Hand-over after the visit to a specialist maker of cleaning machines. It sells through dealers to facade-cleaning firms and wants a remote-controlled robot that washes glass and polished-stone facades. It expects to sell 200 a year.

**Work**
- It holds itself to a vertical wall, drives and turns in any direction at 0.15 m/s, and carries a washing head 800 mm wide.
- Panes may stand 4 mm out of line. Open joints between them must not make it let go.
- It must sense the edge of the facade before it drives over it.
- Water is not collected, so it may use at most 0.25 l/min.

**Lines from the roof**
- A 7 mm power cable at 48 V, a 4 mm water hose at up to 8 bar and a safety rope with a 12 mm steel hook.
- Cable and hose hang on the robot with 5 kg.
- The robot may turn round any number of times without twisting them.
- The customer's battery must last a shift, which allows a mean of 305 W.

**Safety**
- The rope catches a fall of 0.3 m; take 2500 N at the hook, along the wall.
- A stop button on the machine ends all travel but must not release it from the wall.
- If the supply fails, it gives an alarm and stays up for at least 15 minutes, so that the crew can recover it.

**Handling and service**
- Two people carry it, so no more than 35 kg.
- It travels in a crate of 900 x 900 x 450 mm inside.
- It works outdoors in its own spray: IP54.
- Dealers have hand tools and a bench. They must be able to replace whatever wears on the facade.

---

**What the wall asks**

1. *Climbing load.* My parts estimate is 30.4 kg against a planned 28 kg, so I use the heavier. With 5 kg of hanging lines that is 35.4 x 9.81 = 347 N. I allow 57 N for the water in the tank and for drag: 404 N in all.

2. *Fall load.* The rope's 2500 N acts at the hook, far above the frame. It sizes the mast and its crossmember, and nothing on the cover may carry it.

**Holding on across joints**

3. *Six suction pads, not one large chamber.* Both could have the same area, but one open joint would empty a single chamber. Each pad is 198 x 160 mm and seals 248 cm². At 6.6 kPa, six pull 6 x 0.0248 x 6600 = 980 N. Pad springs (72 N), head springs (40 N) and the force that seats the pads (60 N) leave 808 N on the running gear. Climbing then needs a friction of 404 / 808 = 0.5.

4. *Restrictors and two blowers.* A 5 mm bore between each pad and the manifold limits what an open pad leaks. When a pad opens, the blowers go to 12 kPa and a sealed pad pulls with 0.0248 x 12 000 = 298 N, of which I count on 270 N at the frame. With four sealed the friction needed is 404 / (4 x 270 - 112) = 0.42; with three, along a joint, about 0.6. A rubber flap under each blower shuts if that blower stops.

5. *Floating pads.* Each pad moves from 4 mm below to 3 mm above its normal place on four pins, sealed by a silicone bellows. Its 12 mm foam cushion has 4.5 mm ramps, and PTFE-coated glass cloth slides on the glass. On a 4 mm step the pad rises 3 mm and the foam takes the rest.

**Driving without slipping**

6. *Four belt pods, not two long tracks.* Two tracks would share 404 N, and at the drive pulley's 47.7 mm pitch radius each motor would need 202 x 0.0477 = 9.6 N m before any turning. With four pods I estimate that the lower pair carries 70 %: 141 N, or 7 N m each, and 8.5 N m in a turn.

7. *Drive.* A 60 W motor at 3000 rpm gives 0.19 N m; through 100:1 at 70 % that is 13 N m, and I rate it at 10. Sixty teeth of 5 mm move 300 mm a turn, so 30 rpm gives 0.15 m/s. The pulley runs on two 6805 bearings on a hollow spindle, so belt tension and suction bypass the gearbox. A hexagonal dog passes only torque. Each motor has a spring brake.

**A head that follows the pane**

8. *Straight slide, not a hinge.* With a hinge at the arm's root, lifting the brush by 4 mm would lift the blade, 26 mm from the pivot against the brush's 81, by only 1.3 mm. Four 8 mm posts let the whole head rise by 10 mm and drop by 2.

9. *Ball bushings.* On a wall each post carries an estimated 1.7 N m. In a plain 45 mm bush at a friction of 0.2 that gives 2 x 0.2 x 1.7 / 0.045 = 15 N, more than its 10 N spring, and the head would stick.

10. *Washing.* Five 40 ml/min nozzles spray just ahead of a 60 mm nylon roller; a silicone blade follows. A demand valve takes the hose's pressure and keeps a tank flooded, so the pump is fed in any attitude.

**Lines that may turn for ever**

11. *Swivelling mast.* A fixed eye would wind up the lines. A hollow 42CrMo4 spindle turns on two 6006 bearings, above a slip ring with a water channel. The hook pulls 249 mm above the middle of the lower bearing, and the bearings stand 78 mm apart: 2500 x 249 / 78 = 8 kN on the upper one. There the 30/16 mm spindle sees 427.5 N m / 2436 mm³ = 175 MPa. The 34/30 mm tube of 7075-T6 sees 2500 x 107.5 / 1520 mm³ = 177 MPa just above its collar.

12. *Load path.* Six M6 screws hold the mast housing on a solid 15 mm crossmember, and eight hold that under the rails' flanges.

**Stop without falling**

13. *Two supply branches.* The drives are fed only from the tether, through two relays in series. The stop button opens one and the controller the other; without this supply the brakes close. The blowers also have a 36 V, 2.6 Ah battery: 94 Wh at about 300 W, both at full speed, lasts 18 minutes. A blower whose speed line is open runs at full speed.

14. *Edges.* Ultrasonic sensors stand at the head's ends, 108 mm outside the belts, and at the rear corners, 18 mm outside the belts and 84 mm behind the last point where they touch the glass. There an arm of each cover bracket passes through a notch in the rear cover and ends in a box that guards the sensor against knocks.

**Making 200 a year**

- Rails, crossmembers, pulleys and head beam: 6063-T6 extrusions, whose sections bring flanges, teeth and screw ports; sawn, machined and tapped.
- Mast parts, arms and wheel discs: milled or turned, mostly 6061-T6.
- Base plate, corner plates and pad frames: laser-cut 5052-H32.
- Shell, hood and rear cover: vacuum-formed ASA, with at least 3° draft on upright walls and generous radii.
- Handles and muffler: injection moulded, with draft and even walls.
- Light bezels, cover brackets and hood ends: sintered PA12, which needs no mould.
- Bellows: pressed silicone. Tank: rotomoulded HDPE.
- Bought: motors, blowers, slip ring, bearings, belts, pump, valve, battery, sensors and boxes.

**Cables and hoses**

- Control, drive and power boards sit in two sealed boxes; leads pass slit rubber seals.
- Head leads float in lined slots with slack. Light leads have loops, so the shell can be lifted to unplug them.
- Several 6-way sockets are alike, so each plug is labelled with its socket's name. The battery's plug has 10 ways and fits no other socket: with 6 it would fit those of the drives, and a mix-up could power them past the stop relays.

**Assembly and service**

1. Fit pins, manifold and shelves to the base plate; add rails, mast crossmember and ends.
2. Push in the motors on their spindles; fit pulleys, belts and discs; add the pads.
3. Fit slip ring, mast bearings, blowers, muffler, tank, battery and boards.
4. Close the boxes; fit shell, upper mast and rear cover.
5. Hang the finished head by its two arms.

A belt slides off outward after its discs are removed, the idler's axle screw is loosened and the draw screw is slackened; the rear ones need the rear cover off. Blade and roller come out once the left end of the head is open. For the pads, the tank is emptied, the mast's tube comes off with the tether, and the robot lies on its back with 150 mm blocks under its four handles. The old cushion is scraped off the pad's frame and a new one, with its skin and an adhesive back, is pressed on.

**Check against the brief**

- Speed 0.15 m/s: met by gearing and torque; grip on wet glass and polished stone to be tested.
- Remote control: radio and antenna are provided; the operator's handset has still to be chosen and the range tested.
- Head 800 mm: met, 2 x 400 = 800 mm over its ends. The bristles cover 732 mm, so lanes must overlap.
- Steps of 4 mm: to be tested. A step that runs along a belt would touch wheel discs that stand only 2 mm off the glass. Discs and inner flange rings are therefore 99 mm in diameter at the drive pulleys and 83 mm at the idlers, and clear 54 - 49.5 = 4.5 mm and 46 - 41.5 = 4.5 mm. They reach only 0.5 mm past the belt's back, into its 5 mm tread; how well they guide the belts has to be tested. On flat glass the hood's edge is 4 to 6 mm up, depending on the head's float, but the front bumper's nose only 3 to 5 mm: at its lowest it would butt against a step, so it has to be raised, and with it the hood's edge, which lies only 0.1 mm above it.
- Open joints: to be tested. Running along a joint needs a friction of 0.6, so the operator should cross joints. The controller enforces this: once two pads on one side open, it stops the robot and lets it only back out, even from a slanting crossing. There a third pad can already be open, so its hold on the other three must be tested on wet glass. A turn over a joint can open four pads almost at once, and the last two would need a friction of 404 / (2 x 270 - 112) = 0.94. In a turn the controller therefore stops at the first open pad and lets the robot only turn back, so turns have to be made clear of open joints. The software for these rules isn't in the model yet, and the buyer must be asked whether it can work by them.
- Edge sensing: to be tested, also after knocks on the rear boxes. When the robot backs towards an edge that lies at an angle a from square, a rear sensor meets it 84 + 18 x tan a mm before the belt does, so at least 84 mm. The rear pads reach farther back: their seals open only 26 mm after the sensor meets a square edge, 0.17 s at full speed. Whether the robot stops in that has to be worked out; if not, the sensors must move back. In the belts' track, 67 mm inside their outer side, a rear sensor would meet the edge after the belt once a passes 51°.
- Water: met, 0.20 l/min.
- Lines and endless turning: met for the sizes, the weight and the turning, with a 20 mm eye for the hook and a plug clamp for 200 N against 5 x 9.81 = 49 N; the slip ring's water channel is specified for 10 bar, above the hose's 8, and has to be tested.
- Mean 305 W: to be tested. The blowers take 2 x 1.3 A x 48 V = 125 W, leaving 180 W for the rest.
- Fall of 2500 N: to be tested. Spindle and tube hold by calculation, at 175 of about 650 MPa yield for quenched and tempered steel and 177 of about 500 MPa, which leaves room for notches, but the joints from the eye down to the rails are not all worked out: crown, collar, both rows of screws, the crossmember and, above all, the rails' flanges, which join the rail's wall by a neck only 3.6 mm thick.
- Stop: the separate branches provide for it; to be tested with the brakes on wet glass.
- Supply failure: the battery also feeds a sounder and the radio for the alarm, and holds the robot for an estimated 18 minutes; both to be tested. At full speed 15 minutes take 83 % of a new battery, so a replacement limit must be set for cold and age.
- Mass 35 kg: met at an estimated 30.4 kg; to be weighed.
- Crate: met, about 809 x 800 x 382 mm with the pads hanging.
- IP54: to be tested.
- Wear parts: met for belts, roller and blade; for pads it depends on the new bond. Changing a whole pad would mean cutting and re-bonding its bellows, so cushion and skin are one spare ring with an acrylic adhesive back, and frame and bellows stay. At 12 kPa a pad presses on the glass with 298 - 270 + 12 = 40 N. At a friction of 0.5 it drags with 20 N, or 0.002 N/mm² on the adhesive's 117 cm², less than a hundredth of what such a film holds in a short pull. Its grip on a scraped frame, in heat and water, is still to be tested.

**Open points**

- The release of the model below waits for the missing sums for the fall, from the eye down to the rails, and for the stop at a rear edge, for the higher bumper nose and hood edge, and for the buyer's answer on the rules at open joints.
- The tests above must be passed before the first sale.

design.py (build123d, millimetres) builds the pieces and their assembly, and ends with product, the parts list, where each made piece names the folder of its shop programs. Its other words: bodies: what moves as one, the first standing still; joins: how the copies of a body hold; joints: a tree, each at 0 in the pose drawn; stops: copies that meet at the end of a range; couples: gears, screws, belts and cables; rolls: how it runs on the floor; springs: their two ends; cables: drawn only; order: each copy with the way it comes from, and how far; show: about six seconds of the product at work; along: threaded on before the wire is fixed; bends: pressed aside as the other moves; yearly: how many are made in a year; spec: the ratings, loads, sizes and flows of such a product; drives: what moves each axis; tools: tool points with their payload. Part 1 of 4:

FILE: design.py
"""Facade cleaning robot: four belt pods, six suction pads, a floating 800 mm washing head and a tether mast.

x points forward, y to the robot's left and z away from the wall, which lies at z = 0.
"""

from functools import cache
from math import acos, atan2, cos, degrees, dist, hypot, pi, radians, sin, sqrt, tan

from build123d import *


def ring_of(diameter, count, first=0, centre=(0, 0)):
    angles = [radians(first + k * 360 / count) for k in range(count)]
    return [(centre[0] + diameter / 2 * cos(a), centre[1] + diameter / 2 * sin(a)) for a in angles]


def four(u, v, centre=(0, 0)):
    return [(centre[0] + a * u, centre[1] + b * v) for a, b in CORNERS]


def slope(angle):
    return tan(radians(angle))


# Holes for screws
CLEAR = {2.5: 2.9, 3: 3.4, 4: 4.5, 5: 5.5, 6: 6.6}
SINK = {3: 6.8, 4: 9.1, 5: 11.3}  # countersinks for ISO 10642
LEAD_IN = 0.5
SIDES = (1, -1)
CORNERS = [(1, 1), (1, -1), (-1, -1), (-1, 1)]

# Frame
FRAME_X, FRAME_Y = 304, 239  # half length and half width
RAIL_BOTTOM, RAIL_LEDGE, RAIL_TOP = 24, 91, 105
DRIVE_X, DRIVE_Z, IDLER_X, IDLER_Z = 117, 54, 229, 46

# Shell
SHELL_SHEET, SHELL_WALL, DRAFT = 3.2, 2.6, 3
SHELL_X, SHELL_Y, SHELL_CORNER = 292, 190.5, 50  # at the flange
EAVES_Z, DECK_Z, BEVEL = 134, 184, 41
DECK_CORNER, NOSE_X, NOSE_R, SHELL_EDGE = 100, 94, 470, 6  # the deck curves down from NOSE_X
FLANGE_X, FLANGE_Y, FLANGE_WING_Y = 303, 209, 224
PLATE_X, PLATE_Y, PLATE_LONG_X, PLATE_LONG_Y = 269.5, 184, 234, 192  # notches for the top plates
ARCH_HALF, ARCH_Y, NOTCH_R = 26.5, 197.5, 4.2  # notches for the motor arches
SHELL_SCREWS = [(x, s * 202.5) for x in (-226, 0, 226) for s in SIDES]
SCOOP = [(79, -23, 28), (131, 43, 4)]  # its floor: along the robot, and down the bevel from the light
SCOOP_DEPTH, LIGHT_Y = 6, 169
GRIP_X, GRIP, GRIP_DEPTH = -274, [(75, 0, 12), (92, 35, 4)], 4
LEDGES = [(-191, -112), (183, 235)]  # low steps along the foot of each side wall; their tops slope
LEDGE_Y, LEDGE_Z = 195.5, 113
MAST_X, MAST_HOLE = -152, 76
CAP_AT, WELL_Z, WELL_R, NECK_HOLE = (224, -45), 143, 44, 68
SLOT_X, SLOT_LENGTH, SLOT_WIDTH, SLOT_BEVEL, SLOT_DEPTH = 38, 100, 18, 7, 5
LIGHT_HOLE, LIGHT_BEZEL, LIGHT_LENS, LIGHT_BODY = (156, 20), (166, 29), (136, 18), (152, 22)
LIGHT_FLANGE, LIGHT_DEPTH, LENS_T, LIGHT_SCREWS = 1.5, 9, 3, [(s * 72, 0) for s in SIDES]
TRIM_SCREWS = ring_of(92, 3, 0, (MAST_X, 0))

# Rear cover
REAR_SHEET, REAR_WALL, REAR_GAP = 4, 2.7, 0.4
REAR_X = -343
REAR_FACE = [(230, 108, 10), (FRAME_Y + 1, 84, 20), (FRAME_Y + 1, 21, 12)]  # its rim, in y and z
REAR_PLAN = [(-290, 250), (-325, 250), (REAR_X, 150, 400)]
REAR_SIDE = [(-290, 120), (REAR_X - 2, 120), (REAR_X - 2, 46, 44), (-322, 16), (-290, 16)]
REAR_STEP, REAR_STEP_Z = [(-329, 112, 20), (-350, 146)], 99
REAR_WINDOW_Z, WINDOW, PANE, PANE_T = 73, (36, 14), (44, 21), 2
BRACKET_Y, BRACKET_Z, BRACKET_PITCH = 210, 77, 18
REAR_LEAN = degrees(atan2(REAR_PLAN[1][0] - REAR_X, REAR_PLAN[1][1] - REAR_PLAN[2][1]))
REAR_RECESS, RECESS_DEPTH = (-42, 10, 16, 7), 2.5  # at each end, round the screws: from and to along the face, half height, corner
REAR_SKIN = -REAR_X - FRAME_X - (BRACKET_Y - REAR_PLAN[2][1]) * slope(REAR_LEAN)  # how far the face stands out at the screws
BRACKET_HEIGHT = REAR_SKIN - (RECESS_DEPTH + REAR_WALL) / cos(radians(REAR_LEAN))
SWITCH_AT, SWITCH_D, SWITCH_DEPTH = (-31, -6), 12, 16  # the main switch, in the left recess

# Hood
HOOD_SHEET, HOOD_WALL = 5, 1.8
HOOD_Y, HOOD_BOTTOM, HOOD_END_Y = 387, 6, 400
HOOD_CROWN = [(328, -10), (335, 77, 14), (361, 103, 10), (434, 103, 22), (448, 64, 120), (459.5, -10)]
HOOD_FLAT, FLAT_RISE, RAMP_Y, RAMP_YAW, RAMP = (346, 88), 10, 139, 17, 30
HOOD_SECTION = HOOD_CROWN[:2] + [(*HOOD_FLAT, 8), (434, HOOD_FLAT[1] + (434 - HOOD_FLAT[0]) * slope(FLAT_RISE) - 1, 22)] + HOOD_CROWN[-2:]
BULGE_ARCH, BULGE_FOOT_X, BULGE_FLARE = [(104, -12), (80, 81, 48)], 461.5, 10
HOOD_WINDOW_Z = 60
POST_X, POST_Y, POST_OVAL, POST_SEAT_Z = (372, 410), 221, 37, 84.5
SEAT_WALL = 1.5  # the sheet thins where it is drawn into the posts' seats
POSTS = [(x, s * POST_Y) for s in SIDES for x in POST_X]
POST_CIRCLE, POST_SPIGOT, POST_PILOT = 22, 27, (8, 2.5)  # each post stands on the beam through the hood, with a pilot in a reamed hole
POST_SCREWS = [p for post in POSTS for p in ring_of(POST_CIRCLE, 4, 45, post)]
HEAD_LEADS, LEAD_HOLE = [(s * 205, 51) for s in SIDES], 18  # cables on the left, hose on the right; every hole on their way passes a plug
HOOD_END_STEP, HOOD_END_SEAT, HOOD_END_SCREWS = 3, 393, [(342, 36), (440, 36)]
SIDE_BUMPER, REAR_BUMPER, BUMPER_LEAD = 100, 280, 2  # the end bumpers stand ahead of the covers
FRONT_EDGE_AT = (424, 390)  # an edge sensor in each hood end, 108 outside the belts
EDGE_SEAT, EDGE_HOLE = (30, 36), 8.5  # the edge sensors' seats keep the wall beyond their blind zone

# Side rails, crossmembers and plates
CORNER_T, TOP_T, BASE_T = 4, 3, 3
RAIL_X, RAIL_WALL, RAIL_INNER_Y, RAIL_FLANGE_Z = FRAME_X - CORNER_T, 4, 197, 97
RAIL_SECTION = [(222, RAIL_BOTTOM), (FRAME_Y, RAIL_BOTTOM, 1), (FRAME_Y, RAIL_LEDGE, 1), (228, RAIL_LEDGE, 1), (223, RAIL_TOP, 1), (RAIL_INNER_Y, RAIL_TOP), (RAIL_INNER_Y, RAIL_FLANGE_Z),
                (222, RAIL_FLANGE_Z, 1), (225.5, RAIL_LEDGE - 3.5, 1), (FRAME_Y - RAIL_WALL, RAIL_LEDGE - 3.5, 1), (FRAME_Y - RAIL_WALL, 32, 1), (222, 32)]
RAIL_END_SCREWS = [(229, 28), (203, 101)]
SIDE_WINDOW, SIDE_WINDOW_Z, SIDE_CELLS, SIDE_CELL_PITCH = (104, 16), 42, 5, 20.5
IDLER_SLOT = (20, 12.1)
BASE_Z, BASE_X, BASE_Y = RAIL_BOTTOM - BASE_T, 291, 234
EDGE_X, EDGE_Y, EDGE_ARM = 313, 300, (15, 63, 80)  # two more edge sensors stand 18 outside the belts, on arms of the cover brackets: an arm's depth, and its z from and to
EDGE_SENSORS = [(-EDGE_X, s * EDGE_Y) for s in SIDES]
BASE_RAIL_SCREWS = [(x, s * 227) for s in SIDES for x in (-280, -180, -70, 70, 180, 280)]
CROSS_Y, CROSS_FOOT_SCREWS = RAIL_INNER_Y - 0.5, [(284, y) for y in (-187, -12, 12, 187)]
CROSS_WEB_X, CROSS_SCREWS = 296, [(188, 54), (188, 86)]
CROSS_SECTION = [(278, RAIL_BOTTOM), (BASE_X, RAIL_BOTTOM), (BASE_X, 40, 1), (RAIL_X, 40, 1), (RAIL_X, RAIL_TOP, 1), (272, RAIL_TOP), (272, 99), (CROSS_WEB_X, 99, 1), (CROSS_WEB_X, 42.5, 1), (288.5, 42.5, 1), (288.5, 31, 1), (278, 31)]
INLETS, INLET_D, GUARD_SCREWS, GUARD = [(s * 37, 62) for s in SIDES], 20, [(s * 13, 62) for s in SIDES], (108, 30, 4)
TOP_SCREWS, TOP_OUTER_Y = [(276, 190), (294, 190)], 227
LUG_SCREWS = [(POST_Y, BRACKET_Z + k * BRACKET_PITCH / 2) for k in SIDES]
DRAW_SCREW_AT, GROMMET_HOLE = (229, IDLER_Z), 16
LEAD_SLOT, LEAD_SLOT_RISE, SLOT_LINING = (30, 16), 4, 1.5  # the head's leads float in it, on a rubber lining; at the rear it passes the edge sensors' leads
CROSS_DOWEL, LUG_DOWEL, DOWEL = (188, 70), (POST_Y, BRACKET_Z), (4, 8)  # they set the two arms to the pitch of the posts
OVERFLOW_AT, OVERFLOW_D = (235, -196), 6
BUTTON_AT, BUTTON_PLATE, BUTTON_HOLE = (252, 208), (34, 32, 5), 23
BUTTON_BOSS, BUTTON_FLANGE = 29, 3.5
BUTTON_SCREWS = four(13, 12, BUTTON_AT)
BRIDGE_Y, BRIDGE_T, BRIDGE_HUB, BRIDGE_WAIST, BRIDGE_FOOT = 213, 15, 50, 34, 55  # the mast's crossmember is solid, for it takes a fall in torsion; half widths
BRIDGE_PLAN = [(BRIDGE_HUB, 28, 12), (BRIDGE_WAIST, 62, 20), (BRIDGE_WAIST, 150, 20), (BRIDGE_FOOT, 192, 8), (BRIDGE_FOOT, BRIDGE_Y, 3)]
BRIDGE_SCREWS, BRIDGE_BORE = [(MAST_X + u, s * 205) for s in SIDES for u in (-46, -30, 30, 46)], (11, 6.5)

# Handles
HANDLE_TOP, HANDLE_WALL, HANDLE_PARTING_Y, HANDLE_DRAFT = 139, 3, 223, 0.7
HANDLE_FACE = [(FRAME_Y, 88), (FRAME_Y, 93.5), (231, 109), (FRAME_Y + 0.5, 129), (FRAME_Y + 0.5, 137), (235, 143)]  # outer face and parting, in y and z
HANDLE_SEAT = [(212, RAIL_TOP + 0.15), (223.4, RAIL_TOP), (229.5, 88)]  # on the rail's top and slope
HANDLE_SECTION = HANDLE_FACE + [(230.5, 143), (225.5, 129)] + HANDLE_SEAT
HANDLE_SIDE = [(54, RAIL_LEDGE + 0.3), (54, 93), (135, HANDLE_TOP, 8), (280, HANDLE_TOP, 9), (301, 111), (301, RAIL_TOP + TOP_T + 0.05), (233.5, RAIL_TOP + TOP_T + 0.05), (233.5, 104), (84, 104), (84, RAIL_LEDGE + 0.3)]
PILLAR_X, NUT_SLOT, NUT_SEATS = 225, 7.3, (107.7, 107.7, 110.7)  # three M4 nuts slip into the handle's inner side
PILLAR = [PILLAR_X - s * (NUT_SLOT / 2 + HANDLE_WALL) for s in SIDES]
HANDLE_WINDOWS = [[(123, 100), (146, 128, 6), (PILLAR[0], 128, 5), (PILLAR[0], 100)], [(PILLAR[1], 100), (PILLAR[1], 128, 5), (274, 128, 6), (289, 100)]]
HANDLE_CORES = [[(64, 94), (81, 94), (81, 104)], [(86, NUT_SEATS[1]), (136, 136, 5), (278.5, 136, 6), (295.7, 113), (295.7, NUT_SEATS[2]), (250, NUT_SEATS[2]), (250, NUT_SEATS[1])]]  # the inner side is hollow
ARCH_CORES = [[(DRIVE_X + a * NUT_SLOT / 2, 113.5 if b > 0 else NUT_SEATS[0]) for a, b in CORNERS]] + [[(DRIVE_X + s * u, z) for u, z in ((6, 107.2), (20.5, 107.2), (20.5, 108.4), (14, 111.3), (6, 113))] for s in SIDES]
ARCH = [(DRIVE_X - 25, 104), (DRIVE_X - 25, 107), (DRIVE_X, 125.5, 40), (DRIVE_X + 25, 107), (DRIVE_X + 25, 104)]
HANDLE_SCREWS = [(x, 218) for x in (DRIVE_X, PILLAR_X, 292)]

# Pods. Along a wheel's axis, z runs outward from the rail's outer face.
BELT_PITCH, BELT_WIDTH, DRIVE_TEETH, IDLER_TEETH = 5, 40, 60, 50  # HTD 5M
DRIVE_TIP_R, IDLER_TIP_R = (teeth * BELT_PITCH / (2 * pi) - 0.57 for teeth in (DRIVE_TEETH, IDLER_TEETH))
GROOVE_WIDTH, GROOVE_DEPTH, PULLEY_RIM = 3.2, 2.1, 4.6
PULLEY_START, PULLEY_END, PULLEY_HUB, PULLEY_CORE, RING_T = 1, 43, 44, 34, 1.5
RING_LIP, RING_BEAD = (1, 1), (2, 0.5)  # width and height of the lip that holds the flange ring, as turned and as rolled over
BEARING_6805, BEARING_6000 = (25, 37, 7), (10, 26, 8)
WHEEL_BEARINGS, AXLE_TOP, PULLEY_RECESS = (6.5, 32), 42, 4.5
CLIP_AT, CLIP_T, CLIP_GROOVE, CLIP_GROOVE_WIDTH = 39, 1.2, 23.9, 1.3  # DIN 471, 25 x 1.2
DISC_FACE, DISH_DEPTH, DISC_SCREWS = 48, 2, 5
DRIVE_DISC, IDLER_DISC = dict(d=99, dish=90, circle=74, hub=42), dict(d=83, dish=76, circle=60, hub=36)  # they clear a step of 4 along the belt
MOTOR_D, MOTOR_LENGTH, MOTOR_PILOT, MOTOR_CIRCLE, MOTOR_FACE = 52, 140, 32, 44, -10
MOTOR_SHAFT, SHAFT_SHOULDER, SHAFT_END, KEY = 12, 10, 36, (4, 20)  # parallel key DIN 6885, 4 x 4 x 20
KEYWAY_R = MOTOR_SHAFT / 2 + 1.8
SPINDLE_PILOT, SPINDLE_FLANGE, FLANGE_SCREWS = 53, (72, 3), four(11, 28.5)  # the motor comes out through the rail, on its spindle
DOG_FLATS, DOG_END, DOG_HEAD = 19, 46, 42.5
TENSION_BLOCK, DRAW_DEPTH = (-10, 23, 20, 12), 15  # from and to along the rail, height, thickness
SEAT_R, BORE_R = BEARING_6805[0] / 2 - 0.005, BEARING_6805[1] / 2 - 0.01  # g6 shafts, N7 bores
AXLE_END = [(SEAT_R, WHEEL_BEARINGS[0]), (SEAT_R, CLIP_AT), (CLIP_GROOVE / 2, CLIP_AT), (CLIP_GROOVE / 2, CLIP_AT + CLIP_GROOVE_WIDTH), (SEAT_R, CLIP_AT + CLIP_GROOVE_WIDTH), (SEAT_R, AXLE_TOP - LEAD_IN),
            (SEAT_R - LEAD_IN, AXLE_TOP), (10.3, AXLE_TOP), (10, AXLE_TOP - 0.3)]
SPINDLE = [(10, MOTOR_FACE + 2.5), (MOTOR_PILOT / 2, MOTOR_FACE + 2.5), (MOTOR_PILOT / 2, MOTOR_FACE + LEAD_IN), (MOTOR_PILOT / 2 + LEAD_IN, MOTOR_FACE), (MOTOR_D / 2, MOTOR_FACE), (SPINDLE_PILOT / 2 - 0.04, MOTOR_FACE + LEAD_IN),
           (SPINDLE_PILOT / 2 - 0.04, 0), (SPINDLE_FLANGE[0] / 2, 0), (SPINDLE_FLANGE[0] / 2, SPINDLE_FLANGE[1]), (14, SPINDLE_FLANGE[1]), (14, WHEEL_BEARINGS[0]), *AXLE_END]
IDLER_AXLE = [(4.25, -3.5), (5.5, -3.5), (6, -3), (6, 0), (14, 0), (14, WHEEL_BEARINGS[0]), *AXLE_END, (10, 9), (4.25, 9)]
SPACER_LENGTH = WHEEL_BEARINGS[1] - WHEEL_BEARINGS[0] - BEARING_6805[2]
SPACER = [(17, 0), (BORE_R - 0.35, 0), (BORE_R - 0.05, 0.3), (BORE_R - 0.05, SPACER_LENGTH - 0.3), (BORE_R - 0.35, SPACER_LENGTH), (17, SPACER_LENGTH)]
DOG = [(6, SHAFT_SHOULDER + 1), (6.5, SHAFT_SHOULDER + LEAD_IN), (9, SHAFT_SHOULDER + LEAD_IN), (9.4, SHAFT_SHOULDER + 1), (9.4, DOG_HEAD), (10.4, DOG_HEAD), (10.4, DOG_END - LEAD_IN), (9.9, DOG_END), (6, DOG_END)]

PAD_SIZE, PAD_CORNER, PAD_RIM, PAD_PITCH, PAD_Y = (198, 160), 24, 20, 202, 98
PADS = [(k * PAD_PITCH, s * PAD_Y) for s in SIDES for k in (1, 0, -1)]
PAD_REACH = PAD_PITCH + PAD_SIZE[0] / 2
SKIN_T, CUSHION_T, PAD_FRAME_T, PAD_FLOAT = 0.5, 12, 2, (-4, 3)
PAD_LAND, PAD_RAMP = 8, 4.5  # a ramp on each side of the sealing land lifts the pad onto a step
PAD_FRAME_Z = SKIN_T + CUSHION_T
PAD_GAP = BASE_Z - PAD_FRAME_Z - PAD_FRAME_T
GASKET_T, GASKET_FOLD = 0.6, 12.5  # a rolling bellows; its fold begins inside the middle of the land, so the vacuum cannot lift a pad that has dropped
PAD_PINS, PIN_SEAT = four(70, 30), 6
PINS = [(x + u, y + v) for x, y in PADS for u, v in PAD_PINS]
PIN_CLIP, PIN_STOP = PAD_FRAME_Z + PAD_FLOAT[0], PAD_FRAME_Z + PAD_FRAME_T + PAD_FLOAT[1]
GUIDE_PIN = [(0, PIN_CLIP - 2), (2.1, PIN_CLIP - 2), (2.5, PIN_CLIP - 1.6), (2.5, PIN_CLIP - 0.8), (2, PIN_CLIP - 0.8), (2, PIN_CLIP), (2.5, PIN_CLIP), (2.5, PIN_STOP), (2.9, PIN_STOP), (2.9, BASE_Z - 0.6),
             (PIN_SEAT / 2 + 0.02, BASE_Z), (PIN_SEAT / 2 + 0.02, RAIL_BOTTOM), (4, RAIL_BOTTOM), (4, RAIL_BOTTOM + 1.2), (0, RAIL_BOTTOM + 1.2)]
PAD_SPRING = dict(wire=0.5, outer=8.5, active_coils=3, free_length=15, fitted_length=PAD_GAP)  # 3 N each
MANIFOLD_X, MANIFOLD_Y, MANIFOLD_HEIGHT, MANIFOLD_WALLS = 272, 62, 30, (2, 3)  # side walls; floor and roof
MANIFOLD_TOP, PLUG_T = RAIL_BOTTOM + MANIFOLD_HEIGHT, 6
PORTS = [(x, s * 50) for s in SIDES for x in (250, 0, -250)]
RESTRICTOR_FLATS = 14
RESTRICTOR = [(2.5, -4), (7.3, -4), (7.8, -3.5), (7.8, 0), (4.3, 0), (4.3, 2), (5, 2), (5, 8.4), (4.4, 9), (2.5, 9)]
PRESSURE_TAPS = [(x, s * 74) for s in SIDES for x in (PAD_PITCH, 0, -PAD_PITCH)]
BASE_CROSS_SCREWS = [(s * x, y) for s in SIDES for x, y in CROSS_FOOT_SCREWS]
BLOWERS, BLOWER_D, BLOWER_HEIGHT, BLOWER_INLET, BLOWER_CIRCLE, FLAP_T = [(SLOT_X + s * 45, 0) for s in SIDES], 70, 68, 24, 80, 1.5
BLOWER_MOTOR, BLOWER_VENT_Z, BLOWER_LEAD_Z = 42, 47, 59  # the motors stand through the muffler's roof, in the dry air of the chassis
BLOWER_Z, FLAP_BRIDGE = MANIFOLD_TOP + 0.8 * FLAP_T, 4
BLOWER_SCREWS = [p for centre in BLOWERS for p in ring_of(BLOWER_CIRCLE, 4, 45, centre)]
MUFFLER, MUFFLER_WALL, LINING_T = (176, 92, 38), 2, 6
FLUE_TOP, MUFFLER_EAR = DECK_Z - SLOT_DEPTH - MANIFOLD_TOP, 2.5
MUFFLER_SCREWS = four(60, 53, (SLOT_X, 0))
MUFFLER_DRAIN = (4, 5)  # diameter and height, in the end that is lowest on a wall

# Mast. Heights are those above the wall.
MAST_TOP, TUBE_D, TUBE_BORE, TUBE_SLIT = 378, 34, 30, (2, 21, 6)  # the slit's width and length, and the hole that ends it inside the collar
TRIM = [(34, DECK_Z - 2), (MAST_HOLE / 2 - 0.7, DECK_Z - 2), (MAST_HOLE / 2 - 0.7, DECK_Z), (71.5, DECK_Z), (71.5, DECK_Z + 1.5), (53.5, DECK_Z + 11), (34.5, DECK_Z + 11), (34, DECK_Z + 10.5)]
BEARING_6006, MAST_BEARINGS, MAST_CLIP = (30, 55, 13), (102, 180), (28.6, 1.6, 1.5)  # DIN 471, 30 x 1.5: groove, its width, thickness
HOUSING_D, HOUSING_FLANGE, HOUSING_CIRCLE, HOUSING_PILOT = 64, (98, 9), 82, 62
HOUSING_TOP, HOUSING_SHOULDER, PILOT_DEPTH = MAST_BEARINGS[1] + BEARING_6006[2], RAIL_FLANGE_Z + HOUSING_FLANGE[1], 5.5
MAST_SEAT_R, TIGHT_R, MAST_BORE_R = BEARING_6006[0] / 2 - 0.005, BEARING_6006[0] / 2 + 0.006, BEARING_6006[1] / 2 - 0.01
HOUSING = [(28, RAIL_FLANGE_Z - 2), (HOUSING_PILOT / 2 - 0.5, RAIL_FLANGE_Z - 2), (HOUSING_PILOT / 2 - 0.03, RAIL_FLANGE_Z - 1.5), (HOUSING_PILOT / 2 - 0.03, RAIL_FLANGE_Z), (HOUSING_FLANGE[0] / 2, RAIL_FLANGE_Z), (HOUSING_FLANGE[0] / 2, HOUSING_SHOULDER),
           (HOUSING_D / 2 + 2, HOUSING_SHOULDER), (HOUSING_D / 2, HOUSING_SHOULDER + 2), (HOUSING_D / 2, HOUSING_TOP - 1), (HOUSING_D / 2 - 1, HOUSING_TOP), (MAST_BORE_R + LEAD_IN, HOUSING_TOP), (MAST_BORE_R, HOUSING_TOP - LEAD_IN),
           (MAST_BORE_R, MAST_BEARINGS[1]), (25.5, MAST_BEARINGS[1]), (25.5, MAST_BEARINGS[0] + BEARING_6006[2]), (MAST_BORE_R, MAST_BEARINGS[0] + BEARING_6006[2]), (MAST_BORE_R, MAST_BEARINGS[0] - 1), (28, MAST_BEARINGS[0] - 2)]
FOOT_Z, FOOT_TOP, FOOT_D, FOOT_FLATS, FOOT_SCREW_Z = DECK_Z + 12, 214, 85, 79, 206
MAST_FOOT = [(15, FOOT_Z + LEAD_IN), (15 + LEAD_IN, FOOT_Z), (FOOT_D / 2, FOOT_Z), (FOOT_D / 2, FOOT_Z + 4), (FOOT_D / 2 - 1, FOOT_Z + 5), (29, FOOT_Z + 5), (29, FOOT_TOP - 4), (27, FOOT_TOP - 2), (24, FOOT_TOP - 2), (24, FOOT_TOP), (15, FOOT_TOP)]
COLLAR_HEIGHT, COLLAR_D, COLLAR_LUG, COLLAR_SLIT = 36, 42, (27, 34, 14), 2  # the lugs: screw's y, outer y, half width
COLLAR_BOSS, COLLAR_SCREWS, LOCK_SCREW_Z, BOSS_LENGTH = 24, (9, 27), 29, 30  # heights above the collar's foot
MAST_BORE, SPINDLE_BOTTOM, SPINDLE_TOP = 16, 96, 262
MAST_SPINDLE = [(MAST_BORE / 2, SPINDLE_BOTTOM + LEAD_IN), (MAST_BORE / 2 + LEAD_IN, SPINDLE_BOTTOM), (MAST_SEAT_R - 1, SPINDLE_BOTTOM), (MAST_SEAT_R, SPINDLE_BOTTOM + 1), (MAST_SEAT_R, MAST_BEARINGS[0] - MAST_CLIP[1]), (MAST_CLIP[0] / 2, MAST_BEARINGS[0] - MAST_CLIP[1]),
                (MAST_CLIP[0] / 2, MAST_BEARINGS[0]), (MAST_SEAT_R, MAST_BEARINGS[0]), (MAST_SEAT_R, MAST_BEARINGS[1] - 2), (TIGHT_R, MAST_BEARINGS[1] - 1), (TIGHT_R, HOUSING_TOP), (16.8, HOUSING_TOP), (18, HOUSING_TOP + 1), (18, FOOT_Z), (14.95, FOOT_Z),
                (14.95, SPINDLE_TOP - 1), (14, SPINDLE_TOP), (MAST_BORE / 2 + 1, SPINDLE_TOP), (MAST_BORE / 2, SPINDLE_TOP - 1)]
CROWN_HEIGHT, CROWN_D, CROWN_SOCKET, CROWN_BOSS, CROWN_SCREW_Z = 38, 38, 29, 23, 6
CROWN_Z = MAST_TOP - CROWN_HEIGHT
TETHER_SEAL_T, TETHER_D, TETHER_GRIP = 5, (7, 4), 0.3  # the seal's holes are smaller than cable and hose by the grip
SOCKET_FLANGE, SOCKET_NOSE, SOCKET_STEM, PLUG_FLANGE = (26, 4), (20, 16), 14, 2  # the tether's plug and socket, inside the tube
SEAL_Z = CROWN_Z + CROWN_SOCKET - 0.8 * TETHER_SEAL_T
TUBE_LENGTH = SEAL_Z - PLUG_FLANGE - FOOT_TOP
EYE_Y, EYE_REACH, EYE_T, EYE_HOLE = -34, -50, 10, 20
TETHER_HOLES = [((-4.5, 0), 8.5), ((5, 0), 4.5)]  # power cable, water tube
SLIP_RING_D, SLIP_RING_Z, SLIP_RING_SCREWS = 30, (58, RAIL_FLANGE_Z - PILOT_DEPTH + 3), [(s * 24, 0) for s in SIDES]
SLIP_RING_SLOT, SLIP_RING_PORT, STATOR_Z, ROTOR_TOP = 54, (12, 7), 68, SPINDLE_BOTTOM + 12  # the slot in the bridge passes its two ports
DRIVE_SLOT = 3

# Arms and posts
ARM_WIDTH, LUG_WIDTH, LUG_LENGTH, ARM_ROOT, ARM_Z = 22, 16, 23, (58, 104), (120, 140)
ARM_SIDE = [(FRAME_X, ARM_ROOT[0]), (331, ARM_ROOT[0]), (331, 84, 7), (357, ARM_Z[0], 7), (430, ARM_Z[0]), (430, ARM_Z[1]), (355, ARM_Z[1], 3), (329, ARM_ROOT[1], 7), (FRAME_X, ARM_ROOT[1])]
ARM_POCKETS = [(332, 343), (345.5, 361), (383, 399)]
ARM_SCREWS = [(x, z) for x in (310, 321) for z in (63, 98)]
LUG_CHAMFER = 0.8
POST_D, POST_FLANGE, HEAD_FLOAT = 8, (32, 2), (-2, 10)
BUSH, BUSH_TOP = (POST_D + 0.04, 15, 45), ARM_Z[1] + 2  # LM8LUU, a double ball bushing: on a wall each carries 1.7 N m of the head's weight and drag
BUSH_SEAT, POST_R, M8_WASHER = BUSH[1] + 0.12, POST_D / 2 - 0.015, (8.4, 16, 1.6)  # the bushings are bonded with the posts in them; the post is g6 over its chrome
BEAM_TOP, FLANGE_TOP, CAP_SKIRT = POST_SEAT_Z - SEAT_WALL, POST_SEAT_Z + POST_FLANGE[1], 2.3
POST_TOP, POST_STOP = ARM_Z[1] - HEAD_FLOAT[0] + CAP_SKIRT, BUSH_TOP - BUSH[2] - HEAD_FLOAT[1]
PILOT_R, PILOT_END = POST_PILOT[0] / 2 - 0.03, BEAM_TOP - POST_PILOT[1]
POST = [(0, PILOT_END), (PILOT_R - LEAD_IN, PILOT_END), (PILOT_R, PILOT_END + LEAD_IN), (PILOT_R, BEAM_TOP), (POST_SPIGOT / 2, BEAM_TOP), (POST_SPIGOT / 2, POST_SEAT_Z), (POST_FLANGE[0] / 2, POST_SEAT_Z), (POST_FLANGE[0] / 2, FLANGE_TOP - 0.4),
        (POST_FLANGE[0] / 2 - 0.4, FLANGE_TOP), (6.5, FLANGE_TOP), (6.5, POST_STOP), (POST_R, POST_STOP), (POST_R, POST_TOP - LEAD_IN), (POST_D / 2 - LEAD_IN, POST_TOP), (0, POST_TOP)]
POST_CAP = [(2.25, 0), (8, 0), (8, -CAP_SKIRT), (10.5, -CAP_SKIRT), (10.5, 3), (9.5, 4), (4.5, 4), (4.5, 1.5), (2.25, 1.5)]
HEAD_SPRING = dict(wire=1.1, outer=17.8, active_coils=5, free_length=52, fitted_length=ARM_Z[0] - FLANGE_TOP)  # 10 N each, round the bushing

# Inside the hood
HEAD_Y, END_PLATE_T = 372, 10
BEAM_WALLS = [(339, 18), (339, 73, 5), (348, BEAM_TOP, 4), (431, BEAM_TOP, 6), (443, 62, 20), (448, 18), (446, 18), (441.1, 61.4, 18), (429.8, BEAM_TOP - 3, 3), (349, BEAM_TOP - 3, 2), (341, 72, 3), (341, 18)]
BEAM_PORTS, BLADES, BLADE_BEAD = [(391, 77), (429, 76)], [(341, 22), (445, 22)], 5
END_PLATE = [(335, 9, 3), (338.5, 75, 6), (349, 85, 6), (433, 90, 10), (444, 62, 20), (451, 9, 3)]
BRUSH_AT, BRUSH_D, BRUSH_CORE, BRUSH_Y, BRUSH_ROWS = (396, 30), 60, (30, 26), 368, 16
BRUSH_MOTOR_AT, BRUSH_MOTOR, BRUSH_MOTOR_CIRCLE, BRUSH_MOTOR_PILOT = (360.5, 62.3), (32, 98), 26, 18  # 48 from the roller, the belt's fixed centres
BRUSH_TEETH, BRUSH_PITCH, BRUSH_PULLEY, BRUSH_SHAFT, SHAFT_FLAT = 30, 3, (382.5, 393.5), 8, 3.5  # HTD 3M, 9 wide
BRUSH_FLANGE, KEEPER_T, MOTOR_SOCKET = (32, 1), 1, (12, 10)  # the pulleys are flanged on the inner side only, so the belt slides on; a keeper follows it
BRUSH_TIP_R = BRUSH_TEETH * BRUSH_PITCH / (2 * pi) - 0.38
STUB = [(0, -16), (12.4, -16), (BRUSH_CORE[1] / 2 - 0.1, -15.5), (BRUSH_CORE[1] / 2 - 0.1, 0), (14.5, 0), (14.5, 2), (7, 2), (7, HEAD_Y - BRUSH_Y), (5.005, HEAD_Y - BRUSH_Y), (5.005, 12.5), (4.5, 13),
        (BRUSH_SHAFT / 2 - 0.01, 13), (BRUSH_SHAFT / 2 - 0.01, BRUSH_PULLEY[1] - BRUSH_Y - LEAD_IN), (3.5, BRUSH_PULLEY[1] - BRUSH_Y), (0, BRUSH_PULLEY[1] - BRUSH_Y)]
BRUSH_SEAT, BRUSH_SEAT_DEPTH = BEARING_6000[1] + 0.04, BEARING_6000[2] + 0.4  # the roller's bearings slip in, with end play for the sawn lengths
STUB_PIN, STUB_FLAT, BLADE_LENGTH = -8, 14, 2 * HEAD_Y - 0.6
PIPE_AT, PIPE_D, PIPE_BORE, NOZZLES = (430, 64), 12, 6, [k * 150 for k in range(-2, 3)]  # the fans pass 4 ahead of the bristles and meet on the wall
ROOF_SOCKET_AT, EDGE_LEAD_AT, EDGE_LEAD_HOLE = (375, 100), (412, 72), 12

# Shelves, water parts and battery
SHELF_X, SHELF_WIDTH, SHELF_T, SHELF_LEG_Y, SHELF_FOOT_Y = 208, 116, 3, 158, 180
SHELF_TOP = MANIFOLD_TOP + SHELF_T
SHELF_SCREWS = [(s * SHELF_X + dx, k * 172) for s in SIDES for k in SIDES for dx in (-40, 40)]
TANK_X, TANK_Y, TANK_HALF, TANK_HEIGHT, TANK_WALL, TANK_R = (152, 268), -33, 103, 72, 3, 10
TANK_TOP, TANK_MOUTH, STRAP_T, STRAP_WIDTH, STRAP_FOOT = SHELF_TOP + TANK_HEIGHT, 56, 1.5, 16, 16
TANK_STRAP_X, TANK_PORTS = 174, [(208, 1, 100), (240, 1, 78), (OVERFLOW_AT[0], -1, 90)]  # x, end and z of inlet, outlet and relief valve
BOSS_HEIGHT, BOSS_HOLE = 8, 16
TANK_BOSS = [(5, -TANK_WALL), (BOSS_HOLE / 2 - 0.6, -TANK_WALL), (BOSS_HOLE / 2 - 0.1, LEAD_IN - TANK_WALL), (BOSS_HOLE / 2 - 0.1, 0), (11, 0), (11, BOSS_HEIGHT), (5, BOSS_HEIGHT)]  # spin-welded on from outside, M10 x 1
STRAP_GROOVE = 3
BATTERY, BATTERY_X = (66, 132, 38), -237
TANK_STRAP_SCREWS = [(TANK_STRAP_X, TANK_Y + s * (TANK_HALF + 12)) for s in SIDES]
BATTERY_SCREWS = [(BATTERY_X, s * (BATTERY[1] / 2 + 12)) for s in SIDES]
PUMP_AT, VALVE_AT = (196, 128), (250, 132)
PUMP_SCREWS, VALVE_SCREWS = four(20, 19, PUMP_AT), [(VALVE_AT[0], VALVE_AT[1] + s * 17) for s in SIDES]
CAP_Z, CAP_TOP, CAP_D, CAP_FLUTES, NECK_THREAD, NECK_TOP = 162, 188, 82, 20, (64, 3), 182
SEAL_T = 1.5
SEAL_FITTED = 0.8 * SEAL_T
NECK = [(25, TANK_TOP - 3), (TANK_MOUTH / 2 - 0.5, TANK_TOP - 3), (TANK_MOUTH / 2 - 0.5, TANK_TOP), (34, TANK_TOP), (34, TANK_TOP + 4), (30, TANK_TOP + 4), (30, CAP_Z + 3), (32, CAP_Z + 3), (32, NECK_TOP - 2), (30, NECK_TOP), (25.5, NECK_TOP), (25, NECK_TOP - 0.5)]
CAP = [(0, NECK_TOP + SEAL_FITTED), (32, NECK_TOP + SEAL_FITTED), (32, CAP_Z + 1), (33, CAP_Z), (CAP_D / 2, CAP_Z), (CAP_D / 2, CAP_TOP - 2), (CAP_D / 2 - 2, CAP_TOP), (26.5, CAP_TOP), (26.5, CAP_TOP - 1), (0, CAP_TOP - 1)]

# Electronics. Each box holds a drive board with another board above it.
BOX, BOX_Y, BOX_WALL, BOX_FOOT, LID_T = (160, 110, 74), 141, 3, 2, 4
BOX_FLOOR = RAIL_BOTTOM + BOX_FOOT + BOX_WALL
BOX_FIXINGS, LID_SCREWS = four(50, 30), four(74, 49)
BOX_SCREWS = [(x, s * BOX_Y + y) for s in SIDES for x, y in BOX_FIXINGS]
BOARD, BOARD_T, BOARD_Z, BOARD_HOLES = (136, 84), 1.6, (46, 72.6), four(63, 37)
BOARD_SHIFT = 9  # the boards stand back from the entry: 19 lie between a socket's mouth and the wall
BOARD_SCREWS = [(x, y + BOARD_SHIFT) for x, y in BOARD_HOLES]
ENTRY_HALF, ENTRY_T, ENTRY_SILL, ENTRY_GROOVE = 64, 5, 40, 3  # the inner wall is open from the rim down to the sill, for plugs and fingers; a slit seal slides in last
ANTENNA_AT, SOUNDER = (50, -25), (40, 30, 18)
LIGHT_BOARD = (152, 18)
# Sockets along the inner edge of each board: their x, their ways and the diameter of their cable
DRIVE_SOCKETS = {"motor A": (45, 12, 6), "brush": (17, 8, 5), "supply": (-12, 6, 6), "motor B": (-45, 12, 6)}
CONTROL_SOCKETS = {"pump": (54, 2, 4), "left bus": (43, 4, 3), "valve": (29, 6, 4), "left light": (17, 2, 3), "right light": (7, 2, 3), "power": (-11, 14, 6), "right bus": (-31, 4, 3), "head bus": (-43, 4, 3), "sounder": (-54, 2, 3)}
POWER_SOCKETS = {"rear blower": (53.5, 4, 4), "front blower": (43, 4, 4), "battery": (28, 10, 5), "tether": (10, 8, 6), "control": (-11, 14, 6), "stop": (-27.5, 2, 3), "left drive": (-38, 6, 6), "right drive": (-52.3, 6, 6)}
BOX_SOCKETS = {1: (DRIVE_SOCKETS, CONTROL_SOCKETS), -1: ({name: socket for name, socket in DRIVE_SOCKETS.items() if name != "brush"}, POWER_SOCKETS)}
PEG_Y, PEG_D, PEGS = -37.3, 3, {8: 2.4, 10: 3.9, 12: 5.4, 14: 6.9}  # Micro-Fit 3.0: wide sockets have two pegs. Only the battery has 10 ways, so its plug fits no drive socket
SOCKET_Z = (BOARD_Z[0] + 6, BOARD_Z[1] + 6)


# Sketch and feature helpers


def outline(points):
    """A closed outline through points (u, v); a third number rounds that corner."""
    with BuildSketch(mode=Mode.PRIVATE) as sketch:
        corners = [p[:2] for p in points]
        turn = sum(a[0] * b[1] - b[0] * a[1] for a, b in zip(corners, corners[1:] + corners[:1]))
        Polygon(*(corners if turn > 0 else corners[::-1]), align=None)
        for u, v, radius in (p for p in points if len(p) == 3 and p[2] > 0):
            fillet(sketch.vertices().sort_by_distance((u, v, 0))[0], radius)
    return sketch.sketch


def inset(points, by):
    """The points of an outline moved inward by a wall; its radii follow."""
    turn = 1 if sum(a[0] * b[1] - b[0] * a[1] for a, b in zip(points, points[1:] + points[:1])) > 0 else -1
    moved = []
    for before, here, after in zip(points[-1:] + points[:-1], points, points[1:] + points[:1]):
        a, b = (Vector(q[0] - p[0], q[1] - p[1]).normalized() for p, q in ((before, here), (here, after)))
        shift = Vector(-a.Y - b.Y, a.X + b.X) * (turn * by / (1 + a.dot(b)))
        convex = 1 if a.cross(b).Z * turn > 0 else -1
        moved.append((here[0] + shift.X, here[1] + shift.Y, *(r - convex * by for r in here[2:])))
    return moved


def both_ways(points, axis=1):
    """An outline that is symmetric about one axis, from its one half."""
    return points + [(*(-c if k == axis else c for k, c in enumerate(p[:2])), *p[2:]) for p in reversed(points)]


def across(axis, at):
    """The sketch plane square to an axis; its coordinates are the other two, in the order x, y, z."""
    return {"x": Plane.YZ.offset(at), "y": Plane.XZ.offset(-at), "z": Plane.XY.offset(at)}[axis]


def pad(sketch, axis, start, end, mode=Mode.ADD):
    """Extrudes a sketch, or an outline's points, along an axis from start to end."""
    sketch = outline(sketch) if isinstance(sketch, list) else sketch
    way = {"x": (1, 0, 0), "y": (0, 1, 0), "z": (0, 0, 1)}[axis]
    return extrude(across(axis, min(start, end)) * sketch, amount=abs(end - start), dir=way, mode=mode)


def pocket(sketch, axis, start, end):
    return pad(sketch, axis, start, end, Mode.SUBTRACT)


def taper(axis, *levels, mode=Mode.ADD):
    """A ruled loft through (place along the axis, sketch or points) pairs."""
    return loft([across(axis, at) * (outline(s) if isinstance(s, list) else s) for at, s in levels], ruled=True, mode=mode)


def turned(profile, mode=Mode.ADD):
    """Revolves a half section of points (radius, z) about z."""
    return revolve(Plane.XZ * outline(profile), Axis.Z, mode=mode)


def blended(sketch, radius):
    """A sketch with its hollow corners rounded for a cutter."""
    grown = sketch.face().outer_wire().offset_2d(radius)
    return Sketch([Face(grown.offset_2d(-radius))])


def circles(d, spots=((0, 0),)):
    with BuildSketch(mode=Mode.PRIVATE) as sketch:
        with Locations(*spots):
            Circle(d / 2)
    return sketch.sketch


def slots(length, width, spots=((0, 0),), angle=0):
    with BuildSketch(mode=Mode.PRIVATE) as sketch:
        with Locations(*spots):
            SlotOverall(length, width, rotation=angle)
    return sketch.sketch


def oblongs(length, width, radius=0, spots=((0, 0),)):
    with BuildSketch(mode=Mode.PRIVATE) as sketch:
        with Locations(*spots):
            RectangleRounded(length, width, radius) if radius else Rectangle(length, width)
    return sketch.sketch


def frame_of(u0, u1, v0, v1, radius=0):
    return [(u0, v0, radius), (u1, v0, radius), (u1, v1, radius), (u0, v1, radius)]


def holes(d, spots, axis, start, end):
    """Holes along an axis; a tapped hole is drawn at the thread's major diameter."""
    return pocket(circles(d, spots), axis, start, end)


def facing(point, way, x_way=None):
    """A place whose z axis points the given way."""
    return Plane(origin=point, z_dir=way, x_dir=x_way).location


# Covers. Each body takes the wall by which it lies inside the skin: 0 gives the skin, a wall the forming tool.


def creases(shape, where):
    """The sharp edges of a shape whose middles pass a test."""
    normals = {}
    for face in shape.faces():
        for edge in face.edges().filter_by(lambda e: where(e.position_at(0.5))):
            normals.setdefault(edge, []).append(face.normal_at(edge.position_at(0.5)))
    return [edge for edge, pair in normals.items() if len(pair) == 2 and pair[0].dot(pair[1]) < 0.995]


def bevel_z(y):
    """The height of the shell's side bevel."""
    return EAVES_Z + (SHELL_Y - (EAVES_Z - RAIL_TOP) * slope(DRAFT) - y) * slope(BEVEL)


@cache
def roof(sunk):
    """All that lies under the shell's bevels, lowered by sunk; its flatter corners are lowered less."""
    with BuildPart() as under:
        levels = []
        for z in (EAVES_Z - 30, DECK_Z + 8):
            run = (z - EAVES_Z) / slope(BEVEL) + (EAVES_Z - RAIL_TOP) * slope(DRAFT)
            corner = SHELL_CORNER + 6 + (DECK_CORNER - SHELL_CORNER - 6) * (z - EAVES_Z) / (DECK_Z - EAVES_Z)
            levels.append((z - sunk, both_ways([(run - SHELL_X, SHELL_Y - run, corner - sunk / 2), (400, SHELL_Y - run)])))
        taper("z", *levels)
        pad(levels[0][1], "z", 80, levels[0][0])
    return under.part


def dent(floor, points, wall):
    """Presses a recess with 45 degree flanks into a bevel; points outline its floor, in that place's coordinates."""
    levels = [floor * Pos(0, 0, rise - wall) * outline(inset(points, -rise - wall * slope(22.5))) for rise in (0, 9)]
    with BuildPart(mode=Mode.PRIVATE) as punch:
        loft(levels, ruled=True)
        fillet(punch.faces().sort_by(SortBy.AREA).filter_by(Plane(floor))[0].edges(), 2 + wall)
    add(punch.part, mode=Mode.SUBTRACT)


def scoop_floor():
    return Pos(0, LIGHT_Y, bevel_z(LIGHT_Y) - SCOOP_DEPTH) * Rot(-BEVEL, 0, 0)


@cache
def shell_body(wall):
    sunk = wall / cos(radians(BEVEL))
    with BuildPart() as ledges:
        for x0, x1 in LEDGES:
            ledge = inset(frame_of(x0, x1, -LEDGE_Y, LEDGE_Y, 12), wall)
            knee = LEDGE_Z - wall * slope(22.5)
            taper("z", (100, inset(ledge, -1)), (knee, inset(ledge, 0.5)), (knee + 8, inset(ledge, 8.5)))
        fillet(creases(ledges.part, lambda p: abs(p.Z - knee) < 0.1), 5 - wall)
    with BuildPart() as body:
        plan = frame_of(-SHELL_X, SHELL_X, -SHELL_Y, SHELL_Y, SHELL_CORNER)
        taper("z", *((z, inset(plan, wall + (z - RAIL_TOP) * slope(DRAFT))) for z in (95, 195)))
        add(roof(sunk), mode=Mode.INTERSECT)
        nose = radians(34)
        corner = NOSE_X + NOSE_R * tan(nose / 2)
        pad(inset([(-320, 60), (-320, DECK_Z), (corner, DECK_Z, NOSE_R), (360, DECK_Z - (360 - corner) * tan(nose)), (360, 60)], wall), "y", -220, 220, Mode.INTERSECT)
        fillet(creases(body.part, lambda p: p.Z > 110), SHELL_EDGE - wall)
        for side in SIDES:
            dent(Rot(0, 0, 90 - 90 * side) * scoop_floor(), both_ways(SCOOP, 0), wall)
        dent(Pos(GRIP_X, 0, bevel_z(SHELL_Y - SHELL_X - GRIP_X) - GRIP_DEPTH) * Rot(0, 0, 90) * Rot(-BEVEL, 0, 0), both_ways(GRIP, 0), wall)
        fillet(creases(body.part, lambda p: p.Z > 110), 4.5 - wall)
        add(ledges.part)
        seat = WELL_Z - wall
        taper("z", (seat, circles(2 * (WELL_R + wall * 0.7), [CAP_AT])), (seat + 39, circles(2 * (WELL_R + 13 + wall * 0.7), [CAP_AT])), mode=Mode.SUBTRACT)
        grown = lambda by: slots(SLOT_LENGTH + 2 * by + wall * 0.6, SLOT_WIDTH + 2 * by + wall * 0.6, [(SLOT_X, 0)], 90)
        taper("z", (DECK_Z - SLOT_DEPTH - wall, grown(1)), (DECK_Z + SLOT_DEPTH - wall, grown(2 * SLOT_BEVEL - 1)), mode=Mode.SUBTRACT)
        fillet(creases(body.part, lambda p: p.Z > DECK_Z - wall - 1 and abs(p.X - SLOT_X) < 30 and abs(p.Y) < 70), 6 - wall)
        fillet(creases(body.part, lambda p: p.Z > seat + 0.5 and dist((p.X, p.Y), CAP_AT) < 62), 5 - wall)
        fillet(creases(body.part, lambda p: abs(p.Z - seat) < 0.1 and dist((p.X, p.Y), CAP_AT) < 62), 2.5 + wall)
        pad(oblongs(2 * FLANGE_X + 40, 2 * FLANGE_WING_Y + 40), "z", 90, RAIL_TOP + SHELL_WALL - wall)
    return body.part


def flange_outline():
    arches = [p for x in (DRIVE_X, -DRIVE_X) for p in ((x + ARCH_HALF, FLANGE_Y), (x + ARCH_HALF, ARCH_Y, NOTCH_R), (x - ARCH_HALF, ARCH_Y, NOTCH_R), (x - ARCH_HALF, FLANGE_Y))]
    front = [(FLANGE_X, PLATE_Y), (PLATE_X, PLATE_Y, NOTCH_R), (PLATE_X, PLATE_LONG_Y), (PLATE_LONG_X, PLATE_LONG_Y, NOTCH_R), (PLATE_LONG_X, FLANGE_Y)]
    rear = [(-PLATE_LONG_X, FLANGE_Y, NOTCH_R), (-PLATE_LONG_X, FLANGE_WING_Y), (-PLATE_X, FLANGE_WING_Y), (-PLATE_X, PLATE_Y, NOTCH_R), (-FLANGE_X, PLATE_Y)]
    return both_ways(front + arches + rear)

def shell_openings():
    """Sketches of what the router cuts out of the formed shell."""
    return [circles(MAST_HOLE, [(MAST_X, 0)]), circles(NECK_HOLE, [CAP_AT]), slots(SLOT_LENGTH, SLOT_WIDTH, [(SLOT_X, 0)], 90), slots(*LIGHT_HOLE, [(0, s * (LIGHT_Y - 0.8)) for s in SIDES])]


@cache
def make_shell():
    with BuildPart() as shell:
        add(shell_body(0))
        add(shell_body(SHELL_WALL), mode=Mode.SUBTRACT)
        pad(flange_outline(), "z", RAIL_TOP - 1, 200, Mode.INTERSECT)
        for opening in shell_openings():
            pocket(opening, "z", 120, 200)
        holes(CLEAR[3], SHELL_SCREWS, "z", 100, 112)
        holes(CLEAR[3], TRIM_SCREWS, "z", 175, 190)
    return shell.part


def recess_floor(side):
    """The floor of a recess in the rear cover, midway between its screws; z points out of the cover, and x along it toward the end."""
    lean = radians(REAR_LEAN)
    return facing((-FRAME_X - BRACKET_HEIGHT, side * BRACKET_Y, BRACKET_Z), (-cos(lean), side * sin(lean), 0), (sin(lean), side * cos(lean), 0)) * Pos(0, 0, REAR_WALL)


def cover_screws():
    return [recess_floor(side) * Pos(0, k * BRACKET_PITCH / 2) for side in SIDES for k in SIDES]


def switch_place():
    return recess_floor(1) * Pos(SWITCH_AT[0], -SWITCH_AT[1])


@cache
def rear_body(wall):
    with BuildPart() as step:
        plan = inset(both_ways(REAR_STEP), -wall)
        taper("z", (REAR_STEP_Z - 6, inset(plan, 2.5)), (REAR_STEP_Z + 15, inset(plan, -2)))
        pad([(x, REAR_STEP_Z - wall + (x - REAR_X) * slope(DRAFT)) for x in (-360, -310)] + [(-310, 130), (-360, 130)], "y", -200, 200, Mode.INTERSECT)
        fillet(creases(step.part, lambda p: p.Z < REAR_STEP_Z + 2 and p.X > -345), 2 + wall)
    with BuildPart() as body:
        rim = both_ways(REAR_FACE, 0)
        taper("x", *((x, inset(rim, wall + (-FRAME_X - x) * slope(DRAFT))) for x in (-296, -350)))
        pad(inset(both_ways(REAR_PLAN), wall), "z", 0, 130, Mode.INTERSECT)
        fillet(creases(body.part, lambda p: p.X < -310), 4.5 - wall)
        add(step.part, mode=Mode.SUBTRACT)
        fillet(creases(body.part, lambda p: p.X < -310), 3.2 - wall)
        pad(inset(REAR_SIDE, wall), "y", -260, 260, Mode.INTERSECT)
        start, end, half, corner = REAR_RECESS
        for side in SIDES:
            dent(recess_floor(side), frame_of(start, end, -half, half, corner), wall)
    return body.part


def sensor_notches():
    """Seen from the side: open to the cover's rim, they pass the rear edge sensors' arms and leads."""
    depth, foot, top = EDGE_ARM
    return frame_of(-FRAME_X - depth - 1.5, -FRAME_X, foot - 10, top + 1)


@cache
def make_rear_cover():
    with BuildPart() as cover:
        add(rear_body(0))
        add(rear_body(REAR_WALL), mode=Mode.SUBTRACT)
        split(bisect_by=across("x", -FRAME_X - REAR_GAP), keep=Keep.BOTTOM)
        pocket(slots(*WINDOW, [(0, REAR_WINDOW_Z)]), "x", -350, -320)
        with Locations(*cover_screws()):
            Hole(CLEAR[3] / 2, 2 * REAR_WALL)
        pocket(sensor_notches(), "y", -250, 250)
        with Locations(switch_place()):
            Hole(SWITCH_D / 2 + 0.1, 2 * REAR_WALL)
    return cover.part


def bulge_x(z):
    return BULGE_FOOT_X - z * slope(DRAFT)


@cache
def hood_body(wall):
    with BuildPart() as bulge:
        taper("x", *((x, inset(both_ways(BULGE_ARCH, 0), wall + (x - 455) * slope(BULGE_FLARE))) for x in (425, 470)))
        pad(inset([(400, -20), (bulge_x(-20), -20), (bulge_x(110), 110), (400, 110)], wall), "y", -150, 150, Mode.INTERSECT)
        fillet(creases(bulge.part, lambda p: p.X > 440 and p.Z > 0), 7 - wall)
    with BuildPart() as body:
        pad(inset(HOOD_CROWN, wall), "y", -HOOD_Y - 20, HOOD_Y + 20)
        for side in SIDES:
            # Toward each end a ramp leads down from the crown to a flat
            levels = []
            for x in (320, 450):
                z, foot = HOOD_FLAT[1] + (x - HOOD_FLAT[0]) * slope(FLAT_RISE), RAMP_Y + (x - HOOD_FLAT[0]) * slope(RAMP_YAW)
                levels.append((x, inset([(side * foot, z, 14), (side * 430, z), (side * 430, z + 30), (side * (foot - 30 / slope(RAMP)), z + 30)], -wall)))
            taper("x", *levels, mode=Mode.SUBTRACT)
        fillet(creases(body.part, lambda p: p.Z > 84 and 100 < abs(p.Y) < 400), 6 - wall)
        add(bulge.part)
        fillet(creases(body.part, lambda p: p.X > 435 and abs(p.Y) < 115 and p.Z > -5), 4 + wall)
        seat = POST_SEAT_Z - wall * SEAT_WALL / HOOD_WALL
        for side in SIDES:
            oval = lambda width: slots(POST_X[1] - POST_X[0] + width, width, [(sum(POST_X) / 2, side * POST_Y)])
            taper("z", (seat, oval(POST_OVAL + 2 * wall)), (seat + 20, oval(POST_OVAL + 3 + 2 * wall)), mode=Mode.SUBTRACT)
        fillet(creases(body.part, lambda p: abs(p.Z - seat) < 0.01 and 190 < abs(p.Y) < 250), 2 + wall * 0.4)
        fillet(creases(body.part, lambda p: p.Z > 84 and 190 < abs(p.Y) < 250), 3 - wall)
    return body.part


@cache
def make_hood():
    with BuildPart() as hood:
        add(hood_body(0))
        add(hood_body(HOOD_WALL), mode=Mode.SUBTRACT)
        pad(frame_of(300, 480, -HOOD_Y, HOOD_Y), "z", HOOD_BOTTOM, 120, Mode.INTERSECT)
        holes(POST_SPIGOT + 1, POSTS, "z", 80, 90)
        pocket(slots(*WINDOW, [(0, HOOD_WINDOW_Z)]), "x", 445, 470)
        holes(LEAD_HOLE, HEAD_LEADS, "x", 325, 340)
    return hood.part


@cache
def make_left_hood_end():
    # Its rim slips into the hood; two pillars bear on the end plate.
    skin = inset(HOOD_SECTION, HOOD_END_STEP)
    with BuildPart() as end:
        pad(skin, "y", HEAD_Y + END_PLATE_T + 1, HOOD_END_Y)
        split(bisect_by=across("z", HOOD_BOTTOM + 2), keep=Keep.TOP)
        fillet(end.faces().sort_by(Axis.Y)[-1].edges().filter_by(lambda e: e.center().Z > 10), 2)
        pocket(inset(skin, 2), "y", HEAD_Y, HOOD_END_Y - 2)
        pad(circles(12, HOOD_END_SCREWS), "y", HEAD_Y + END_PLATE_T, HOOD_END_Y - 1)
        pad(frame_of(FRONT_EDGE_AT[0] - 9, FRONT_EDGE_AT[0] + 9, HEAD_Y + END_PLATE_T + 1, HOOD_END_Y - 1), "z", *EDGE_SEAT)
        holes(EDGE_HOLE, [FRONT_EDGE_AT], "z", *EDGE_SEAT)
        holes(CLEAR[4], HOOD_END_SCREWS, "y", HEAD_Y, HOOD_END_Y)
        holes(8.5, HOOD_END_SCREWS, "y", HOOD_END_SEAT, HOOD_END_Y)
    return end.part


def make_right_hood_end():
    with BuildPart() as end:
        add(mirror(make_left_hood_end(), Plane.XZ, mode=Mode.PRIVATE))
    return end.part


def make_cover_bracket():
    # It stands on the left rear corner plate; x runs rearward and z toward the wall, and its outer face follows the cover.
    lean = REAR_LEAN
    face = lambda y: BRACKET_HEIGHT - y * slope(lean)
    (u, v), (under, over) = (EDGE_X - FRAME_X, EDGE_Y - BRACKET_Y), (BRACKET_Z - z for z in EDGE_SEAT)
    with BuildPart() as bracket:
        pad([(0, -7), (face(-7), -7), (face(7), 7), (17, 7), (17, 16), (0, 16)], "z", -14, 14)
        depth, foot, top = EDGE_ARM
        pad(frame_of(0, depth, 10, v), "z", BRACKET_Z - top, BRACKET_Z - foot)  # an arm out through the cover's side
        pad(frame_of(0, u + 12, v - 14, v + 14), "z", BRACKET_Z - top, under)  # a box with the seat of an edge sensor; it guards the sensor from the rear and the side
        pocket(frame_of(-1, u + 8, v - 15, v + 10), "z", BRACKET_Z - foot, over)
        holes(EDGE_HOLE, [(u, v)], "z", over, under)
        holes(3.3, [(POST_Y - BRACKET_Y, k * BRACKET_PITCH / 2) for k in SIDES], "x", 0, 14)
        for k in SIDES:
            with Locations(Location((BRACKET_HEIGHT, 0, k * BRACKET_PITCH / 2), (0, 0, lean)) * Rot(0, 90, 0)):
                Hole(2.3 / 2, 10)
    return bracket.part


def make_right_cover_bracket():
    with BuildPart() as bracket:
        add(mirror(make_cover_bracket(), Plane.XY, mode=Mode.PRIVATE))
    return bracket.part


def make_pane():
    with BuildPart() as pane:
        pad(oblongs(*PANE, 4), "z", 0, PANE_T)
    return pane.part


def make_side_pane():
    with BuildPart() as pane:
        pad(oblongs(SIDE_WINDOW[0] + 6, SIDE_WINDOW[1] + 1, 2), "z", 0, PANE_T)
    return pane.part


def make_light_bezel():
    with BuildPart() as bezel:
        pad(slots(*LIGHT_BEZEL), "z", 0, LIGHT_FLANGE)
        chamfer(bezel.edges().group_by(Axis.Z)[-1], 0.7)
        pad(slots(*LIGHT_BODY), "z", -LIGHT_DEPTH, 0)
        pocket(slots(LIGHT_LENS[0] + 0.5, LIGHT_LENS[1] + 0.5), "z", LIGHT_FLANGE - LENS_T, LIGHT_FLANGE)
        pocket(slots(LIGHT_LENS[0] - 4, LIGHT_LENS[1] - 4), "z", -LIGHT_DEPTH, 0)
        holes(1.7, LIGHT_SCREWS, "z", -LIGHT_DEPTH, -2)
    return bezel.part


def make_light_lens():
    with BuildPart() as lens:
        pad(slots(*LIGHT_LENS), "z", 0, LENS_T)
    return lens.part
